**Folding director's chair: product brief**

**Who and why**
- Campers, sports clubs and exhibitors want a proper armchair that goes in a car boot and carries their own print.
- It has arms, a cloth seat and a cloth back. One person opens it in one movement, with no loose parts.

**Comfort and size**
- At least 430 mm clear between the arms; seat at least 310 mm deep
- Unloaded seat 380 to 520 mm above the floor
- Back support to at least 270 mm above the seat's edges
- Open, at most 640 mm wide and 560 mm deep, so that it stands in rows
- Folded, at most 180 mm thick
- At most 3.2 kg

**Loads (camping level, EN 581)**
- 1,100 N on the seat together with 280 N backward on the backrest
- 400 N down on either arm
- 12,500 cycles of 1,000 N on the seat with 250 N on the backrest

**Use and environment**
- Grass, gravel and hard floors; rain, sun and damp storage
- The printed back comes off without tools, so that a club can change it

**Volume and cost**
- 50,000 chairs a year
- Factory cost of €15 or less

**Who makes it**
- We are a tube-furniture maker with a sewing room.
- Our bender can't close a frame on itself.
- The budget covers one set of bending tools for this chair.

---

**What the brief really asks**

The hard targets pull against each other: 1,100 N on the seat, 3.2 kg, and 180 mm when folded. The cloth can't push, so something stiff must hold it spread, and that same something has to collapse.

Folding front to back is the first idea. It keeps the seat's full width, so it needs full-width crossbars and arms that hinge as well. Every added pivot costs money. Folding side to side lets the cloth collapse instead, and the arms can stay fixed to their side frames. I take that.

**Making the sitter's weight hold it open**

If the seat hangs directly from the side frames, weight pulls the sides together and I need a locking spreader. So I put the seat rails on two U-shaped frames that cross like scissors. Each frame's legs pivot low on the opposite side frame. Weight pushes the rails down, which opens the scissors further, until the seat cloth comes taut and stops them. There is no latch.

The side frames would still flop about their lower pivots. A collar sliding on each upright would hold them parallel, but on equal legs of 308 mm it has to climb from 485 to 778 mm above the floor, and the arm is in the way at 602. Four links do the job with plain rivets. Each joins an upright, 191 mm above its lower rivet, to a leg, 80 mm along it above the crossing. The link is 196 mm between holes. For the chair to fold flat, 191 + 196 = 387 must nearly equal 308 + 80 = 388, and it does.

With the sides upright, these lengths put the legs at 30.8 degrees. The lower rivets are 529 mm apart and the crossing is 328 mm up. The rails sit 255 mm along the legs, so their tops are 328 + 131 + 12 = 470 mm above the floor.

The sides don't stay exactly parallel. Early in the fold each post top swings about 11 mm outward and then returns. A snug back band would be stretched every time, so each of its sleeves gets 11 mm of room outside the post. The price is a band that hangs slack until someone leans on it.

**Tube, and why there are two walls**

The frames take 7.4 m of tube. In steel of 24 x 1 that alone is 4.2 kg, so it is aluminium 6061.

Moments about the crossing give the sideways pull of the seat: 550 N x (219 + 265) / 131 = about 2,040 N, with no help from floor friction. Together with 550 N of weight, each rail carries 2,110 N over 352 mm of cloth. Taken as simply supported between legs 446 mm apart, its middle sees 142 N m. On 24 x 2 tube that is 203 MPa, against a yield of 240. A wall of 1.4 gives 268, and 22 x 2 gives 247, so both fail this safe-side sum. From the seat load alone, each leg sees 275 N x 265 mm = 73 N m at the crossing, or 104 MPa. The rivet holes run fore and aft, on the neutral axis of that bending.

The side frames work less hard. With 400 N in the middle of a simply supported arm, the stress is 84 MPa at a wall of 1.4. Using 2 mm there as well would add 0.45 kg and break the mass limit. So the seat frames are 24 x 2 and the sides 24 x 1.4.

One set of bending tools means one outside diameter and one radius. I choose 80 mm on the centre line, 3.3 diameters. It also lets the seat's sleeves be worked round the bends.

**A closed side frame on a bender that can't close one**

On grass, four leg ends dig in, so each side stands on a runner, which makes the side frame a closed loop. I split it into a back post with one bend and an arm hoop with two. The arm is coped and welded to the post. The runner is welded at mid length over a hidden spigot, 21 mm across and 70 long, which lines up the ends and backs the weld. Tubes are bent and welded in T4, then drilled for the rivets, aged to T6 and anodised. Holes of 5 mm under the arm's cope and under the runner let out the bath and the rain.

**Pivots and links**

All fourteen pivots are bought semi-tubular steel rivets of 6 mm, zinc plated, in 6.2 holes. A 1.6 nylon washer keeps the moving faces apart, with 0.25 of end play. Shoulder bolts would do the same for more money. The left-hand frames stand 25.85 mm behind the right-hand ones, one tube plus one washer gap, so that the frames pass each other.

With the seat and the backrest both loaded, I estimate about 200 MPa in a bare leg at the rear centre rivet. So both legs there have an aluminium liner, 19.8 mm across with a wall of 2 and 140 long, which the rivet holds. Over half that length, a leg at 200 MPa bends 200 x 70² / (2 x 69,000 x 12) = 0.59 mm from straight. That is well past the liner's 0.2 of play, so the liner takes about 30% of the bending and leaves the leg about 140 MPa. It ends 7 mm short of the link's hole.

The links are 16 x 1.5 tube with both ends pressed flat and pierced. At 200,000 a year, that beats machined ends. The flats are flush with one side of the tube, so the round part stays clear of the legs as the chair folds.

**Cloth, pads and plugs**

Seat, back and arm covers are PVC-coated 600 denier polyester, die cut flat. The seat has a stitched sleeve round each rail. Bought webbing, 40 mm wide, is folded over its front and rear edges and runs round both rails, so it hems the cloth and shares the pull. The seat is stitched 3 mm shorter than its span, so that it is taut when empty.

The band's sleeves slip over the posts from above and stand on the arm welds. That makes it removable without tools. The plug heads are 24 mm, like the tube, so the cloth doesn't catch on them.

The arm pads are slit polyethylene foam tube under a cover shut by hook-and-loop tape. The six open tube ends take moulded LDPE plugs. Posts and legs have different bores, but only the ribs differ, so one tool with exchangeable slides can make both.

**Order of assembly**

1. Weld and finish the side frames, then fit plugs, foams and covers.
2. Thread the bound seat over the legs and round the bends of both seat frames. This can't be done once links and sides are on. Then slide a liner up each rear leg, line up its hole with a pin, and plug the legs.
3. Cross the frames and set the two centre rivets.
4. Rivet the links to the legs.
5. Offer up the sides, set the four lower rivets, then the free link ends.
6. Slip on the band.

**Check against the brief**

- Clear between the arms: met, 487 mm between the pads against 430.
- Seat depth: met, 352 mm against 310.
- Seat height: met, 470 mm at the rails and 435 in the middle, unloaded, within 380 to 520.
- Back support: met. The band reaches 774 mm, 304 above the rails, against 270.
- Open size: met, 576 wide and 501 deep over the rivet heads as drawn, within 640 and 560; the heels asked for below may take all of that depth.
- Folded thickness: met, about 152 mm over the pads, or 162 if the slack band sleeves stand out, within 180.
- Mass: met as drawn, 2.96 kg against 3.2; the heels and straps asked for here must fit in the 0.24 kg left. The seat frames' thick wall is the price of strength.
- Seat and back together: missed when free-standing. With 1,100 N at mid-seat the chair tips backward at 1,129 x 143 / 696 = about 232 N, short of 280. Strength, with the runners held, is to be tested: even with the liner I estimate about 140 MPa in the leg at the rear centre rivet, and the hole's rim will yield locally. The strength of the seat's seams, which pass on the 2,040 N, has to be worked out too.
- Arm: the tube holds 400 N at its middle, 84 MPa against 240. The weld to the post isn't shown: its stress under the worst-placed load has to be worked out, then tested.
- 12,500 cycles: missed when free-standing, since the chair tips at 1,029 x 143 / 696 = about 211 N, short of 250. To be tested with the runners held. The rim of the rear centre rivet's hole may crack before then, even with the liners. Its life must be calculated before release, and the liner's or leg's wall thickened if it falls short.
- Weather: anodising, drains, plugs and coated cloth serve it; to be tested.
- Grass, gravel and hard floors: not shown. The runners spread the weight on grass; grip and wear on the others are to be tested, and the heels' plastic chosen to suit.
- Back changed without tools: met, since the band lifts off the posts by hand.
- One movement: met, since the links tie both sides to the scissors.
- No loose parts: missed when the chair is carried upside down. The band has no fastener, so it can slide off. A hook-and-loop strap on each sleeve, closed under the arm, must hold it. Its way round the arm's weld has to be worked out, with slack for the 11 mm that the sleeve shifts in folding.
- Cost: not costed. One bending set, bought rivets, the shared plug tool and having no latch serve it. The €15 and the shop's capacity for 50,000 a year are still to be calculated, with a second mandrel if the two bores need one.

The weak spot is stability. The large bends end the runner's flat 80 mm ahead of the post. With 600 N seated 175 mm ahead of the band, the lever is only 95 mm, so the chair tips backward at (600 x 95 + 29 x 143) / 696 = about 88 N. EN 1022 asks for roughly 165 N. That is the cost of upright posts on one big radius, and it must be settled before sale. A moulded heel under each of the four lower bends must move the contact at least 100 mm outward: (600 x 195 + 29 x 243) / 696 = about 178 N, and the 232 and 211 N above become 394 and 359. The chair then grows to about 512 mm deep. But the 178 N holds only for a flat band: the 2 x 11 mm of room in its sleeves lets it belly back by about √(3 x 529 x 22 / 8) = 66 mm, and a sitter 13 x 696 / 600 = 15 mm further back uses up the margin. At the full 66 mm, (600 x 129 + 29 x 243) / 696 = about 121 N is left. So the rear heels must reach about 48 mm further, which takes all of the 560 mm of depth allowed, or the band's slack must be taken up. A tipping test with the band loaded must then confirm their length. Their fixing has to be worked out too, since the floor's push tends to slide each heel round its bend. The heels and the band's straps aren't drawn yet, and both must be in before release. The seat's front edge also overhangs the runner's contact by 33 mm, so the full load on that very edge tips the chair forward until the front heels are there. The scissors and links can pinch fingers, and a sitter's weight can close them on a half-open chair. Folded, the links lie about 5 mm from the legs they pass, too close for guards, so a warning printed on the seat cloth, before it is sewn, says to open the chair fully, hands clear, before anyone sits. That doesn't remove the hazard, which stays open until the links and the scissors are laid out anew, with room for a finger or a guard. The runner's weld lies on the floor, so it is dressed flush.

design.py (build123d, millimetres) builds the pieces and their assembly, and ends with product, the parts list, where each made piece names the folder of its shop programs. Its other words: bodies: what moves as one, the first standing still; joins: how the copies of a body hold; joints: a tree, each at 0 in the pose drawn; lifted: off the floor for this move; flexible: thin and springy; stops: copies that meet at the end of a range; loops: pins that close a linkage; order: each copy with the way it comes from, and how far; show: about six seconds of the product at work; along: threaded on before the wire is fixed; slings: cloth or cord fast to two bodies; bends: pressed aside as the other moves; seat: steadied by a rider; in_place: wound, tied or threaded where it sits; carries: the load of its use; yearly: how many are made in a year; spec: the ratings, loads, sizes and flows of such a product.

FILE: design.py
"""Side-folding director's chair: two tube side frames, two crossed seat frames, four links, cloth seat and back."""
from math import asin, atan2, cos, degrees, hypot, pi, radians, sin, sqrt

from build123d import *


# Frame tube
TUBE_D = 24
SEAT_WALL, SIDE_WALL = 2, 1.4  # seat frames, whose wall bears the centre rivets, and side frames
TUBE_R = TUBE_D / 2
BEND_R = 80
DEPTH = 446  # front leg to back post, and leg to leg of a seat frame

# Side frame
POST_TOP = 782
ARM_Z = 602
SEAM_Y = DEPTH / 2  # the bender can't close a frame on itself, so the runner is welded here over a spigot
SPIGOT_D, SPIGOT_WALL, SPIGOT_LENGTH = 21, 1.2, 70  # it lines up the two ends and backs the weld
COPE_SHORT = 3  # the arm is sawn this far short of the post's axis
BEAD = 3  # the arm's fillet weld rises this far up the post; it isn't drawn
VENT_D, VENT_Y = 5, 100  # bath and rain leave by a hole under the arm's cope and one under the runner each side of the seam

# Linkage: to fold flat, LINK_RISE + LINK_PITCH is within 2 of LEG_PIVOT + LEG_LINK.
PIVOT_Z = 170  # lower rivets
LINK_RISE = 191  # lower rivet to link rivet
LINK_Z = PIVOT_Z + LINK_RISE
LINK_PITCH = 196

# Seat frame, along a leg from the centre rivet
LEG_PIVOT = 308
LEG_LINK = 80
LEG_RAIL = 255
LEG_TIP = LEG_PIVOT + 18
LINER_D, LINER_WALL, LINER_LENGTH = 19.8, 2, 140  # inside the rear legs at the centre rivet, where it shares the bending

# Link
LINK_D = 16
LINK_WALL = 1.5
LINK_END = 10  # hole to end
LINK_FLAT = 22  # the tube press can't crop the flats round: their corners are only tumbled
DRAIN_D, DRAIN_X = 3, 45  # for the anodising bath, underneath
LINK_TAPER = 1.2 * LINK_D
CREASE = 0.05  # where the pressed walls meet
FLAT_T = 2 * LINK_WALL
FLAT_W = pi * (LINK_D - LINK_WALL) / 2 + LINK_WALL

# Pivots: semi-tubular rivets of 6, nylon washers M6
RIVET_D, HOLE_D = 6, 6.2
HEAD_D, HEAD_H = 11, 2.5
TAIL_D, TAIL_H, TAIL_BORE = 9.5, 1.3, 4.4
TAIL_DEEP = 2
CLINCH = 4  # length beyond the grip that is rolled over
WASHER_D, WASHER_BORE, WASHER_T = 12, 6.4, 1.6
END_PLAY = 0.25
GAP = WASHER_T + END_PLAY
STAGGER = TUBE_D + GAP  # the left frames stand this far behind the right ones
LONG_GRIP = STAGGER + TUBE_D
SHORT_GRIP = STAGGER + FLAT_T

# End plugs of the posts and the legs: they differ only in their ribs, which suit each bore
PLUG_HEAD, PLUG_EDGE = 2.5, 1
PLUG_SHANK, PLUG_SHANK_R, PLUG_WALL = 12, 8.2, 1.2
PLUG_DRAFT, PLUG_ROOT = 0.2, 0.4
RIB_GRIP, PLUG_NOSE = 0.4, 2.5  # the nose enters the bore freely, then the thin ribs bend back in it
RIB_COUNT, RIB_PITCH, RIB_LAND, RIB_LEAD, RIB_BACK = 3, 3, 0.8, 0.35, 0.1

# Cloth: two rows of stitches close each lap and hem; the thread isn't drawn
CLOTH_T = 0.6
PLY = CLOTH_T + 0.04  # middle to middle of two layers
SEAT_DEPTH = 352
SEAT_SLOPE = 9  # of the sag, at the seams
SEAT_FLAT = 40  # level part in the middle
SEAT_EASE = 4.5  # the sleeves reach over the start of the bends
WEB_T, WEB_GRIP = 0.9, 19  # webbing of 40, folded over the seat's edges; it hems them and ties the rails together
BAND_Z, BAND_HEIGHT = ARM_Z + TUBE_R + BEAD, 157
BAND_EASE = 11  # room in each sleeve for its post to swing outward early in the fold
SEAT_STRETCH = 3  # the sling is stitched this much shorter than its span, and drawn as fitted
HEM_WIDTH = 10
SLEEVE_ANGLE, SLEEVE_NECK, SLEEVE_LAP = 33, 6, 20  # slope of a sleeve's flanks, radius at its seam, stitched overlap

# Arm pad
PAD_Y, PAD_LENGTH = 78, 280
FOAM_R = TUBE_R + 8
FOAM_SLIT = 1
FOAM_IN, FOAM_OUT = TUBE_R - 1.2, FOAM_R + 0.3  # as extruded; the cover squeezes it on to the arm
FIN, FIN_ANGLE, FIN_NECK = 11, 60, 3  # the cover's edges meet in a fin under the arm
TAPE_W, TAPE_T, TAPE_LENGTH = 10, 2, 255  # hook-and-loop tape shuts the fin
HEM_T = 0.5

# Open, the side frames stand upright: this sets the slope of the legs
SUM, DIFF = LEG_PIVOT + LEG_LINK, LEG_PIVOT - LEG_LINK
SQUARE, LINEAR = SUM**2 - DIFF**2, LINK_RISE * SUM
SLOPE = asin((LINEAR - sqrt(LINEAR**2 - SQUARE * (DIFF**2 + LINK_RISE**2 - LINK_PITCH**2))) / SQUARE)
HALF = LEG_PIVOT * cos(SLOPE)
CROSS_Z = PIVOT_Z + LEG_PIVOT * sin(SLOPE)
KNEE_X, KNEE_Z = LEG_LINK * cos(SLOPE), CROSS_Z + LEG_LINK * sin(SLOPE)  # link rivet on a leg
LINK_TILT = degrees(atan2(LINK_Z - KNEE_Z, HALF - KNEE_X))
POST_SPAN, BAND_SKEW = hypot(2 * HALF, STAGGER), degrees(atan2(STAGGER, 2 * HALF))
RAIL_SPAN = 2 * LEG_RAIL * cos(SLOPE)
FOLD = 50.1  # each leg turns this far, until it lies against the upright beside it
SINK = 1  # and this far the other way as a sitter stretches the webbing; the bends stay clear of the links

# Centre lines of the bent tubes
POST_LINE = [(0, DEPTH, POST_TOP), (0, DEPTH, TUBE_R), (0, SEAM_Y, TUBE_R)]
HOOP_LINE = [(0, SEAM_Y, TUBE_R), (0, 0, TUBE_R), (0, 0, ARM_Z), (0, DEPTH - COPE_SHORT, ARM_Z)]
SEAT_LINE = [(-LEG_TIP, 0, 0), (LEG_RAIL, 0, 0), (LEG_RAIL, DEPTH, 0), (-LEG_TIP, DEPTH, 0)]
SIDE_HOLES = (PIVOT_Z, LINK_Z)
LEG_HOLES = (-LEG_PIVOT, 0, LEG_LINK)
POST_VENTS = [((0, DEPTH - TUBE_R, ARM_Z), (0, 1, 0)), ((0, SEAM_Y + VENT_Y, 0), (0, 0, 1))]  # mouth, way in
HOOP_VENTS = [((0, SEAM_Y - VENT_Y, 0), (0, 0, 1))]


def beside(run, gap):
    """The same run of cloth, this far to its right."""
    return [(length + gap * radians(turn), turn) for length, turn in run]


def sleeve(radius, angle, neck, lap, apart, ease=0):
    """Cloth that leaves its seam, runs round a tube and comes back to lap on itself, as (length, turn) along its middle;
    the lapped layers lie so far apart, and the tube can move outward by ease. Also gives the distance from the tube's axis to the seam."""
    a, r = radians(angle), radius + CLOTH_T / 2
    flank = (r * cos(a) - apart / 2 - neck * (1 - cos(a))) / sin(a)
    side = [(neck * a, -angle), (flank, 0)]
    if ease:
        side += [(r * a, angle), (ease, 0)]
    turn = 180 - 2 * sum(bend for _, bend in side)
    return [*side, (r * radians(turn), turn), *side[::-1], (lap, 0)], (neck + r) * sin(a) + flank * cos(a)


# Each cloth from its middle to its right-hand edge; the arm cover from edge to edge
SAG = radians(SEAT_SLOPE)
SEAT_PLY, COVER_PLY = PLY + 2 * WEB_T, PLY + TAPE_T
SEAT_SLEEVE, SEAT_REACH = sleeve(TUBE_R + SEAT_EASE, SLEEVE_ANGLE, SLEEVE_NECK, SLEEVE_LAP, SEAT_PLY)
LOOP_X, LOOP_Z = (LEG_RAIL - SEAT_EASE) * cos(SLOPE), CROSS_Z + (LEG_RAIL - SEAT_EASE) * sin(SLOPE)  # drawn against the rail
SEAM_BACK = SEAT_REACH + SLEEVE_LAP
SEAM_X = LOOP_X - SEAM_BACK * cos(SAG) + SEAT_PLY / 2 * sin(SAG)
SAG_R = (SEAM_X - SEAT_FLAT / 2) / sin(SAG)
SEAM_RISE = SAG_R * (1 - cos(SAG))
SEAT_Z = LOOP_Z - SEAM_BACK * sin(SAG) - SEAT_PLY / 2 * cos(SAG) - SEAM_RISE
SEAT_RUN = [(SEAT_FLAT / 2, 0), (SAG_R * SAG, SEAT_SLOPE), (SLEEVE_LAP, 0), *SEAT_SLEEVE]
TUCK_DEPTH = SEAT_DEPTH - 2 * (WEB_GRIP + WEB_T)  # the lap's end is turned under between the webbings
BAND_SLEEVE, BAND_REACH = sleeve(TUBE_R, SLEEVE_ANGLE, SLEEVE_NECK, SLEEVE_LAP, PLY, BAND_EASE)
BAND_RUN = [(POST_SPAN / 2 - BAND_REACH, 0), *BAND_SLEEVE]
TURN_RUN = [(CLOTH_T, 0), (1.5 * CLOTH_T * pi, 180), (HEM_WIDTH, 0)]
HEM_SPAN = POST_SPAN - 2 * (BAND_REACH + SLEEVE_LAP + CLOTH_T)
COVER_SLEEVE, COVER_REACH = sleeve(FOAM_R, FIN_ANGLE, FIN_NECK, FIN, COVER_PLY)
COVER_RUN = [(FIN, 0), *COVER_SLEEVE]

# Where each run starts, as (x, z)
SEAT_START, BAND_START, COVER_START = (0, 0), (0, -PLY / 2), (-COVER_REACH - FIN, -COVER_PLY / 2)


def bent_tube(line, wall, vents=()):
    with BuildPart() as tube:
        with BuildLine() as path:
            FilletPolyline(*line, radius=BEND_R)
        with BuildSketch(Plane(line[0], z_dir=Vector(line[1]) - Vector(line[0]))):
            Circle(TUBE_R)
            Circle(TUBE_R - wall, mode=Mode.SUBTRACT)
        sweep(path=path.line)
        for mouth, way in vents:
            with Locations(Plane(mouth, z_dir=way)):
                Cylinder(VENT_D / 2, TUBE_R, mode=Mode.SUBTRACT)
    return tube.part


def cloth(run, start, width, thickness=CLOTH_T):
    """A strip of cloth that starts along +x at (x, z) and follows its run; its width lies along y."""
    with BuildPart() as strip:
        with BuildSketch(Plane.XZ):
            with BuildLine():
                starts, ends = [], []
                for gap in (-thickness / 2, thickness / 2):
                    at, way = Vector(start) - Vector(0, gap), Vector(1, 0)
                    starts.append(at)
                    for length, turn in beside(run, gap):
                        edge = JernArc(at, way, length / radians(abs(turn)), turn) if turn else Line(at, at + way * length)
                        at, way = edge @ 1, way.rotate(Axis.Z, turn)
                    ends.append(at)
                Line(*starts)
                Line(*ends)
            make_face()
        extrude(amount=width / 2, both=True)
    return strip.part


def seat_strip(start, end, thickness=CLOTH_T):
    """The seat from start to end behind its front edge. Between the seams it runs askew, as the rails are staggered."""
    edge = [(side * x, -(side * STAGGER + SEAT_DEPTH) / 2) for side in (-1, 1) for x in (SEAM_X, HALF)[::side]]
    with BuildPart() as strip:
        add(cloth(SEAT_RUN, SEAT_START, SEAT_DEPTH + 2 * STAGGER, thickness))
        mirror(about=Plane.YZ)
        with BuildSketch(Plane.XY.offset(-HALF)):
            Polygon(*[(x, y + start) for x, y in edge], *[(x, y + end) for x, y in edge[::-1]], align=None)
        extrude(amount=2 * HALF, mode=Mode.INTERSECT)
    return strip.part


def make_back_post():
    with BuildPart() as post:
        add(bent_tube(POST_LINE, SIDE_WALL, POST_VENTS))
        with Locations(*[Location((0, DEPTH, z), (90, 0, 0)) for z in SIDE_HOLES]):
            Cylinder(HOLE_D / 2, 2 * TUBE_D, mode=Mode.SUBTRACT)
    return post.part


def make_arm_hoop():
    """Runner, front leg and arm; the arm's end is coped to the post."""
    with BuildPart() as hoop:
        add(bent_tube(HOOP_LINE, SIDE_WALL, HOOP_VENTS))
        with Locations((0, DEPTH, ARM_Z)):
            Cylinder(TUBE_R, 2 * TUBE_D, mode=Mode.SUBTRACT)
        with Locations(*[Location((0, 0, z), (90, 0, 0)) for z in SIDE_HOLES]):
            Cylinder(HOLE_D / 2, 2 * TUBE_D, mode=Mode.SUBTRACT)
    return hoop.part


def make_runner_spigot():
    with BuildPart() as spigot:
        with BuildSketch(Plane.XZ):
            Circle(SPIGOT_D / 2)
            Circle(SPIGOT_D / 2 - SPIGOT_WALL, mode=Mode.SUBTRACT)
        extrude(amount=SPIGOT_LENGTH / 2, both=True)
    return spigot.part


def make_seat_frame():
    with BuildPart() as frame:
        add(bent_tube(SEAT_LINE, SEAT_WALL))
        with Locations(*[Location((x, y, 0), (90, 0, 0)) for x in LEG_HOLES for y in (0, DEPTH)]):
            Cylinder(HOLE_D / 2, 2 * TUBE_D, mode=Mode.SUBTRACT)
    return frame.part


def make_leg_liner():
    with BuildPart() as liner:
        with BuildSketch(Plane.YZ):
            Circle(LINER_D / 2)
            Circle(LINER_D / 2 - LINER_WALL, mode=Mode.SUBTRACT)
        extrude(amount=LINER_LENGTH / 2, both=True)
        with Locations(Location((0, 0, 0), (90, 0, 0))):
            Cylinder(HOLE_D / 2, 2 * TUBE_D, mode=Mode.SUBTRACT)
    return liner.part


def make_link():
    """A tube whose ends are pressed flat to one side, the face z = 0."""
    tip = LINK_PITCH / 2 + LINK_END
    root = tip - LINK_FLAT
    with BuildPart() as link:
        for inset, mode in ((0, Mode.ADD), (LINK_WALL - CREASE, Mode.SUBTRACT)):
            across = LINK_D - 2 * inset
            with BuildSketch(Plane.YZ.offset(root)):
                with Locations((0, FLAT_T / 2)):
                    RectangleRounded(FLAT_W - 2 * inset, FLAT_T - 2 * inset, CREASE / 2)
            with BuildSketch(Plane.YZ.offset(root - LINK_TAPER)):
                with Locations((0, LINK_D / 2)):
                    RectangleRounded(across, across, (across - CREASE) / 2)
            loft(ruled=True, mode=mode)
        with BuildSketch(Plane.YZ):
            with Locations((0, LINK_D / 2)):
                Circle(LINK_D / 2)
                Circle(LINK_D / 2 - LINK_WALL, mode=Mode.SUBTRACT)
        extrude(amount=root - LINK_TAPER)
        with BuildSketch():
            with Locations((root, 0)):
                Rectangle(LINK_FLAT, FLAT_W, align=(Align.MIN, Align.CENTER))
        extrude(amount=FLAT_T)
        with Locations((LINK_PITCH / 2, 0, FLAT_T)):
            Hole(HOLE_D / 2)
        with Locations(Location((DRAIN_X, LINK_D / 2, LINK_D / 2), (-90, 0, 0))):
            Hole(DRAIN_D / 2, depth=LINK_D / 2)
        mirror(about=Plane.YZ)
    return link.part


def ribbed_plug(tube_wall):
    """A thin cup whose rim lies on the tube's end, z = 0; ribs with a lead-in grip the bore."""
    hollow, roof, rise = PLUG_SHANK_R - PLUG_WALL, PLUG_HEAD - PLUG_WALL, TUBE_R - tube_wall + RIB_GRIP - PLUG_SHANK_R
    with BuildPart() as plug:
        with BuildSketch(Plane.XZ) as section:
            Polygon((0, roof), (hollow - PLUG_DRAFT, roof), (hollow, -PLUG_SHANK), (PLUG_SHANK_R, -PLUG_SHANK), (PLUG_SHANK_R, 0),
                    (TUBE_R, 0), (TUBE_R, PLUG_HEAD), (0, PLUG_HEAD), align=None)
            fillet(section.vertices().sort_by_distance((TUBE_R, PLUG_HEAD))[0], PLUG_EDGE)
            with Locations(*[(PLUG_SHANK_R, PLUG_NOSE + k * RIB_PITCH - PLUG_SHANK) for k in range(RIB_COUNT)]):
                Polygon((0, 0), (rise, RIB_LEAD), (rise, RIB_LEAD + RIB_LAND), (0, RIB_LEAD + RIB_LAND + RIB_BACK), align=None)
            fillet([v for v in section.vertices() if 0 < v.X < PLUG_SHANK_R + PLUG_ROOT and v.Y > -PLUG_SHANK + RIB_LEAD], PLUG_ROOT)
        revolve(axis=Axis.Z)
    return plug.part


def make_end_plug():
    return ribbed_plug(SIDE_WALL)


def make_leg_plug():
    return ribbed_plug(SEAT_WALL)


def make_seat_sling():
    """Each sleeve laps on top of the seat, and its end is turned under."""
    tuck = Location((SEAM_X, -STAGGER / 2, SEAM_RISE), (0, 180 - SEAT_SLOPE, 0)) * cloth(TURN_RUN, (0, -SEAT_PLY), TUCK_DEPTH)
    with BuildPart() as sling:
        add(seat_strip(0, SEAT_DEPTH))
        with PolarLocations(0, 2):
            add(tuck)
    return sling.part


def make_seat_webbing():
    """Folded over the sling's edge from end to end, so that it runs round both rails; its ends are bar-tacked in the laps."""
    with BuildPart() as webbing:
        add(seat_strip(-WEB_T, WEB_GRIP, CLOTH_T + 2 * WEB_T))
        add(seat_strip(0, SEAT_DEPTH), mode=Mode.SUBTRACT)
    return webbing.part


def make_back_band():
    with BuildPart() as band:
        add(cloth(BAND_RUN, BAND_START, BAND_HEIGHT))
        # hems, turned to the back between the sleeves
        add(Location((HEM_SPAN / 4, BAND_HEIGHT / 2, 0), (0, 0, 90)) * cloth(TURN_RUN, BAND_START, HEM_SPAN / 2))
        mirror(about=Plane.XZ)
        mirror(about=Plane.YZ)
    return band.part


def make_arm_foam():
    with BuildPart() as foam:
        with BuildSketch(Plane.XZ):
            Circle(FOAM_OUT)
            Circle(FOAM_IN, mode=Mode.SUBTRACT)
            Rectangle(2 * FOAM_R, FOAM_SLIT, align=(Align.MAX, Align.CENTER), mode=Mode.SUBTRACT)
        extrude(amount=PAD_LENGTH / 2, both=True)
    return foam.part


def make_arm_cover():
    return cloth(COVER_RUN, COVER_START, PAD_LENGTH)


def make_cover_hem():
    # A turned hem can't be rolled round the arm, so a tape is folded over each end of the cover
    with BuildPart() as hem:
        with Locations((0, (HEM_WIDTH - HEM_T - PAD_LENGTH) / 2, 0)):
            add(cloth(COVER_RUN, COVER_START, HEM_WIDTH + HEM_T, CLOTH_T + 2 * HEM_T))
        add(make_arm_cover(), mode=Mode.SUBTRACT)
    return hem.part


def make_cover_tape():
    """Hook strip and loop strip, pressed together; one is sewn to each edge of the cover."""
    with BuildPart() as tape:
        with Locations((-COVER_REACH - FIN / 2, 0, 0)):
            Box(TAPE_W, TAPE_LENGTH, TAPE_T)
    return tape.part


def make_rivet(grip):
    """As set: the head bears on z = 0, the hollow tail is rolled over below the grip."""
    with BuildPart() as rivet:
        with BuildSketch(Plane.XZ):
            with BuildLine():
                Polyline((HEAD_D / 2, 0), (RIVET_D / 2, 0), (RIVET_D / 2, -grip), (TAIL_D / 2, -grip))
                ThreePointArc((TAIL_D / 2, -grip), ((TAIL_D + TAIL_BORE) / 4, -grip - TAIL_H), (TAIL_BORE / 2, -grip))
                Polyline((TAIL_BORE / 2, -grip), (TAIL_BORE / 2, TAIL_DEEP - grip), (0, TAIL_DEEP - grip), (0, HEAD_H))
                TangentArc((0, HEAD_H), (HEAD_D / 2, 0), tangent=(1, 0))
            make_face()
        revolve(axis=Axis.Z)
    return rivet.part


def make_washer():
    with BuildPart() as washer:
        Cylinder(WASHER_D / 2, WASHER_T, align=(Align.CENTER, Align.CENTER, Align.MIN))
        Hole(WASHER_BORE / 2)
    return washer.part


# Places. Half a turn about the chair's upright middle line takes each right-hand place to its left-hand twin.
MIDDLE_Y = (DEPTH + STAGGER) / 2
TWIN = Location((0, 2 * MIDDLE_Y, 0), (0, 0, 180))
SIDES = [Location((HALF, 0, 0)), Location((-HALF, STAGGER, 0))]
RIGHT_FRAME = Location((0, 0, CROSS_Z), (0, -degrees(SLOPE), 0))
FRAMES = [RIGHT_FRAME, TWIN * RIGHT_FRAME]
SEAT = Location((0, MIDDLE_Y, SEAT_Z))
PADS = [side * Location((0, PAD_Y + PAD_LENGTH / 2, ARM_Z), (0, -90, 0)) for side in SIDES]


def outward(x, y, z):
    """On the outer face of the tube whose axis passes through this point, z pointing away from the chair."""
    way = -1 if y < MIDDLE_Y else 1
    return Location((x, y + way * TUBE_R, z), (-90 * way, 0, 0))


ENDS = (0, DEPTH)
LONG_PIVOTS = [outward(x, y, z) for x, z in ((0, CROSS_Z), (HALF, PIVOT_Z), (-HALF, PIVOT_Z)) for y in (0, DEPTH + STAGGER)]
SHORT_PIVOTS = [turn * outward(x, y, z) for turn in (Location(), TWIN) for x, z in ((KNEE_X, KNEE_Z), (HALF, LINK_Z)) for y in ENDS]
LINKS = [
    turn * Location(((HALF + KNEE_X) / 2, y, (LINK_Z + KNEE_Z) / 2), (0, -LINK_TILT, 0)) * Rot(-90, spin, 0) * Pos(0, 0, TUBE_R + GAP)
    for turn in (Location(), TWIN) for y, spin in zip(ENDS, (0, 180))
]

if __name__ == "__main__":
    post, hoop, frame, link, plug = make_back_post(), make_arm_hoop(), make_seat_frame(), make_link(), make_end_plug()
    leg_plug, spigot, webbing, liner = make_leg_plug(), make_runner_spigot(), make_seat_webbing(), make_leg_liner()
    foam, cover, hem, tape = make_arm_foam(), make_arm_cover(), make_cover_hem(), make_cover_tape()
    long_rivet, short_rivet, washer = make_rivet(LONG_GRIP), make_rivet(SHORT_GRIP), make_washer()
    assembly = Compound(children=[
        *[side * post for side in SIDES],  # Back post
        *[side * hoop for side in SIDES],  # Arm hoop
        *[side * Pos(0, SEAM_Y, TUBE_R) * spigot for side in SIDES],  # Runner spigot
        *[place * frame for place in FRAMES],  # Seat frame
        *[place * Pos(0, y, 0) * liner for place, y in zip(FRAMES, (DEPTH, 0))],  # Leg liner
        *[place * link for place in LINKS],  # Link
        *[side * Pos(0, DEPTH, POST_TOP) * plug for side in SIDES],  # End plug
        *[place * Location((-LEG_TIP, y, 0), (0, -90, 0)) * leg_plug for place in FRAMES for y in ENDS],  # Leg plug
        *[place * long_rivet for place in LONG_PIVOTS],  # Long rivet
        *[place * short_rivet for place in SHORT_PIVOTS],  # Short rivet
        *[place * Pos(0, 0, END_PLAY / 2 - STAGGER) * washer for place in LONG_PIVOTS + SHORT_PIVOTS],  # Washer
        SEAT * make_seat_sling(),  # Seat sling-1
        *[place * webbing for place in (SEAT, TWIN * SEAT)],  # Seat webbing
        Location((0, DEPTH + STAGGER / 2, BAND_Z + BAND_HEIGHT / 2), (0, 0, -BAND_SKEW)) * Rot(-90, 0, 0) * make_back_band(),  # Back band-1
        *[place * foam for place in PADS],  # Arm foam
        *[place * cover for place in PADS],  # Arm cover
        *[place * Rot(turn, 0, 0) * hem for place in PADS for turn in (0, 180)],  # Cover hem
        *[place * tape for place in PADS],  # Cover tape
    ])


def copies(piece, *numbers):
    return [f"{piece}-{n}" for n in numbers]


def riveted(rivet, front, rear):
    """Washers go between the tubes, then the rivets go in from outside and are set."""
    first = len(LONG_PIVOTS) if rivet == "Short rivet" else 0
    return [
        {"put": copies("Washer", *[first + n for n in front + rear]), "from": DOWN, "travel": 60},
        {"put": copies(rivet, *front), "from": FRONT, "travel": 60},
        {"put": copies(rivet, *rear), "from": REAR, "travel": 60},
    ]


UP, DOWN, FRONT, REAR = [0, 0, 1], [0, 0, -1], [0, -1, 0], [0, 1, 0]
ALLOY = {"material": "aluminium 6061-T6", "finish": "anodised aluminium"}  # formed and welded in T4, then aged to T6
RIVET = {"material": "cold-heading steel C10C", "finish": "zinc steel", "set": True}  # set to leave the end play
SEAT_CLOTH = ["Seat sling-1", *copies("Seat webbing", 1, 2)]
product = {
    "name": "Folding director's chair",
    "yearly": 50000,

    "pieces": {
        "Back post": {"folder": "back_post", **ALLOY},
        "Arm hoop": {"folder": "arm_hoop", **ALLOY},
        "Runner spigot": {"folder": "runner_spigot", **ALLOY},
        "Seat frame": {"folder": "seat_frame", **ALLOY},
        "Leg liner": {"folder": "leg_liner", **ALLOY},
        "Link": {"folder": "link", **ALLOY},
        "End plug": {"folder": "end_plug", "material": "LDPE", "finish": "black plastic", "flexible": True},  # only its ribs bend
        "Leg plug": {"folder": "leg_plug", "material": "LDPE", "finish": "black plastic", "flexible": True},  # only its ribs bend
        # the fabric is PVC-coated 600 denier polyester, and the foam polyethylene; the seat's warning is printed before sewing
        "Seat sling": {"folder": "seat_sling", "material": "fabric", "finish": "#26282d fabric"},
        "Seat webbing": {"bought": f"polyester webbing 40 x {WEB_T}", "material": "fabric", "finish": "#26282d fabric"},
        "Back band": {"folder": "back_band", "material": "fabric", "finish": "#b4262c fabric"},
        "Arm foam": {"folder": "arm_foam", "material": "foam", "finish": "black foam"},
        "Arm cover": {"folder": "arm_cover", "material": "fabric", "finish": "#262c3a fabric"},
        "Cover hem": {"bought": f"polyester binding tape 22 x {HEM_T}", "material": "fabric", "finish": "#262c3a fabric"},
        "Cover tape": {"bought": f"sew-on hook-and-loop tape {TAPE_W}, pair", "material": "fabric", "finish": "black fabric"},
        "Long rivet": {"bought": f"semi-tubular rivet {RIVET_D} x {LONG_GRIP + CLINCH:.0f}", **RIVET},
        "Short rivet": {"bought": f"semi-tubular rivet {RIVET_D} x {SHORT_GRIP + CLINCH:.0f}", **RIVET},
        "Washer": {"bought": "NYLON M6"},
    },
    "bodies": {  # seat cloth and band each hang between two bodies and are listed with the first body
        "right side": ["Back post-1", "Arm hoop-1", "Runner spigot-1", "End plug-1", "Back band-1", *SEAT_CLOTH,
                       "Arm foam-1", "Arm cover-1", "Cover tape-1", *copies("Cover hem", 1, 2),
                       *copies("Long rivet", 3, 4), *copies("Short rivet", 3, 4), *copies("Washer", 3, 4, 9, 10)],
        "left side": ["Back post-2", "Arm hoop-2", "Runner spigot-2", "End plug-2",
                      "Arm foam-2", "Arm cover-2", "Cover tape-2", *copies("Cover hem", 3, 4),
                      *copies("Long rivet", 5, 6), *copies("Short rivet", 7, 8), *copies("Washer", 5, 6, 13, 14)],
        "right rail": ["Seat frame-1", "Leg liner-1", *copies("Leg plug", 1, 2),
                       "Long rivet-1", *copies("Short rivet", 1, 2), *copies("Washer", 1, 7, 8)],
        "left rail": ["Seat frame-2", "Leg liner-2", *copies("Leg plug", 3, 4),
                      "Long rivet-2", *copies("Short rivet", 5, 6), *copies("Washer", 2, 11, 12)],
        "right links": copies("Link", 1, 2),
        "left links": copies("Link", 3, 4),
    },
    "joins": [
        *[[f"Arm hoop-{n}", f"Back post-{n}", "weld"] for n in (1, 2)],  # TIG, at the arm and in the runner
        *[[f"Runner spigot-{n}", f"Back post-{n}", "weld"] for n in (1, 2)],  # tacked; the runner's weld then melts into it
        *[[f"End plug-{n}", f"Back post-{n}", "press"] for n in (1, 2)],
        *[[f"Leg plug-{n}", frame, "press"] for n, frame in enumerate(copies("Seat frame", 1, 1, 2, 2), 1)],
        *[[f"Arm foam-{n}", f"Arm hoop-{n}", "clamp"] for n in (1, 2)],  # pushed on through its slit, and held by friction under the cover
        *[[f"Arm cover-{n}", f"Arm foam-{n}", "clamp"] for n in (1, 2)],  # a strap drawn tight round the foam and shut by its tape
        *[[f"Cover hem-{n}", cover, "sew"] for n, cover in enumerate(copies("Arm cover", 1, 1, 2, 2), 1)],
        *[[f"Cover tape-{n}", f"Arm cover-{n}", "sew"] for n in (1, 2)],
        *[[f"Seat webbing-{n}", "Seat sling-1", "sew"] for n in (1, 2)],
    ],
    "joints": [
        {"name": "right foot", "type": "hinge", "on": "right side", "moves": "left rail", "at": [HALF, 0, PIVOT_Z], "axis": [0, 1, 0]},
        {"name": "fold", "type": "hinge", "on": "left rail", "moves": "right rail", "at": [0, 0, CROSS_Z], "axis": [0, -1, 0], "range": [-2 * SINK, 2 * FOLD],
         "lifted": True},
        {"name": "left foot", "type": "hinge", "on": "right rail", "moves": "left side", "at": [-HALF, 0, PIVOT_Z], "axis": [0, 1, 0]},
        {"name": "right link", "type": "hinge", "on": "right side", "moves": "right links", "at": [HALF, 0, LINK_Z], "axis": [0, 1, 0]},
        {"name": "left link", "type": "hinge", "on": "left side", "moves": "left links", "at": [-HALF, 0, LINK_Z], "axis": [0, -1, 0]},
    ],
    "loops": [
        {"between": ["right links", "right rail"], "at": [KNEE_X, 0, KNEE_Z], "axis": [0, 1, 0]},
        {"between": ["left links", "left rail"], "at": [-KNEE_X, 0, KNEE_Z], "axis": [0, 1, 0]},
    ],
    "slings": [
        *[[copy, "right rail", "left rail"] for copy in SEAT_CLOTH],  # taut, they stop the chair as drawn
        ["Back band-1", "right side", "left side"],  # no stop: its sleeves have room for the posts' whole swing
    ],
    "bends": [  # in folding, the rails push the band aside and two links the seat's hanging edges; both are slack cloth, not springs
        *[["Back band-1", frame] for frame in copies("Seat frame", 1, 2)],
        *[[edge, link] for edge in SEAT_CLOTH for link in copies("Link", 2, 4)],
    ],
    "stops": [{"joint": "fold", "at": 2 * FOLD, "between": ["Seat frame-1", "Back post-1"]}],
    "order": [
        *[{"group": f"{side} cover", "steps": [  # hems and tape are sewn on while the cover lies flat
            {"put": [f"Arm cover-{n}"]},
            {"put": [f"Cover hem-{2 * n - 1}"], "from": FRONT, "travel": 20},
            {"put": [f"Cover hem-{2 * n}"], "from": REAR, "travel": 20},
            {"put": [f"Cover tape-{n}"], "from": DOWN, "travel": 20},
        ]} for n, side in ((1, "right"), (2, "left"))],
        *[{"group": f"{side} frame", "steps": [  # welded, drilled, aged and anodised before the plug and the pad go on
            {"put": [f"Back post-{n}"]},
            {"put": [f"Runner spigot-{n}"], "from": FRONT, "travel": 50},
            {"put": [f"Arm hoop-{n}"], "from": FRONT, "travel": 50},
            {"put": [f"End plug-{n}"], "from": UP, "travel": 20},
            {"put": [f"Arm foam-{n}"], "from": UP, "travel": 40},
            {"put": [f"@{side} cover"], "in_place": "wound"},
        ]} for n, side in ((1, "right"), (2, "left"))],
        {"put": ["Seat sling-1"]},
        {"put": ["Seat webbing-1"], "from": FRONT, "travel": 30},  # the edges are bound before the sleeves are turned
        {"put": ["Seat webbing-2"], "from": REAR, "travel": 30},
        {"put": ["Seat frame-1"], "along": "Seat webbing-1"},
        {"put": ["Leg liner-1"], "from": [-cos(SLOPE), 0, -sin(SLOPE)], "travel": LEG_TIP + LINER_LENGTH},
        {"put": copies("Leg plug", 1, 2), "from": [-cos(SLOPE), 0, -sin(SLOPE)], "travel": 20},
        {"put": ["Seat frame-2"], "along": "Seat webbing-1"},
        {"put": ["Leg liner-2"], "from": [cos(SLOPE), 0, -sin(SLOPE)], "travel": LEG_TIP + LINER_LENGTH},
        {"put": copies("Leg plug", 3, 4), "from": [cos(SLOPE), 0, -sin(SLOPE)], "travel": 20},
        *riveted("Long rivet", [1], [2]),
        {"put": copies("Link", 1, 2), "from": [1, 0, 0], "travel": 220},
        {"put": copies("Link", 3, 4), "from": [-1, 0, 0], "travel": 220},
        *riveted("Short rivet", [1, 6], [2, 5]),
        {"put": ["@right frame"], "from": [1, 0, 0], "travel": 80},
        {"put": ["@left frame"], "from": [-1, 0, 0], "travel": 80},
        *riveted("Long rivet", [3, 5], [4, 6]),
        *riveted("Short rivet", [3, 8], [4, 7]),
        {"put": ["Back band-1"], "from": UP, "travel": 180},
    ],
    "show": [{"move": {"fold": 2 * FOLD}, "seconds": 3}, {"move": {"fold": 0}, "seconds": 3}],
    "carries": [{"on": ["Seat sling-1"], "newtons": 1100}, {"on": ["Back band-1"], "newtons": 280, "way": REAR}],  # camping level; 75 N m on the back
    "seat": "Seat sling-1",
    "spec": {"size": [580, 500, 780], "grams": 2960,
             "loads": [{"on": "Arm hoop-1", "newtons": 400, "way": DOWN, "at": [HALF, DEPTH / 2, ARM_Z + TUBE_R]}]},
}
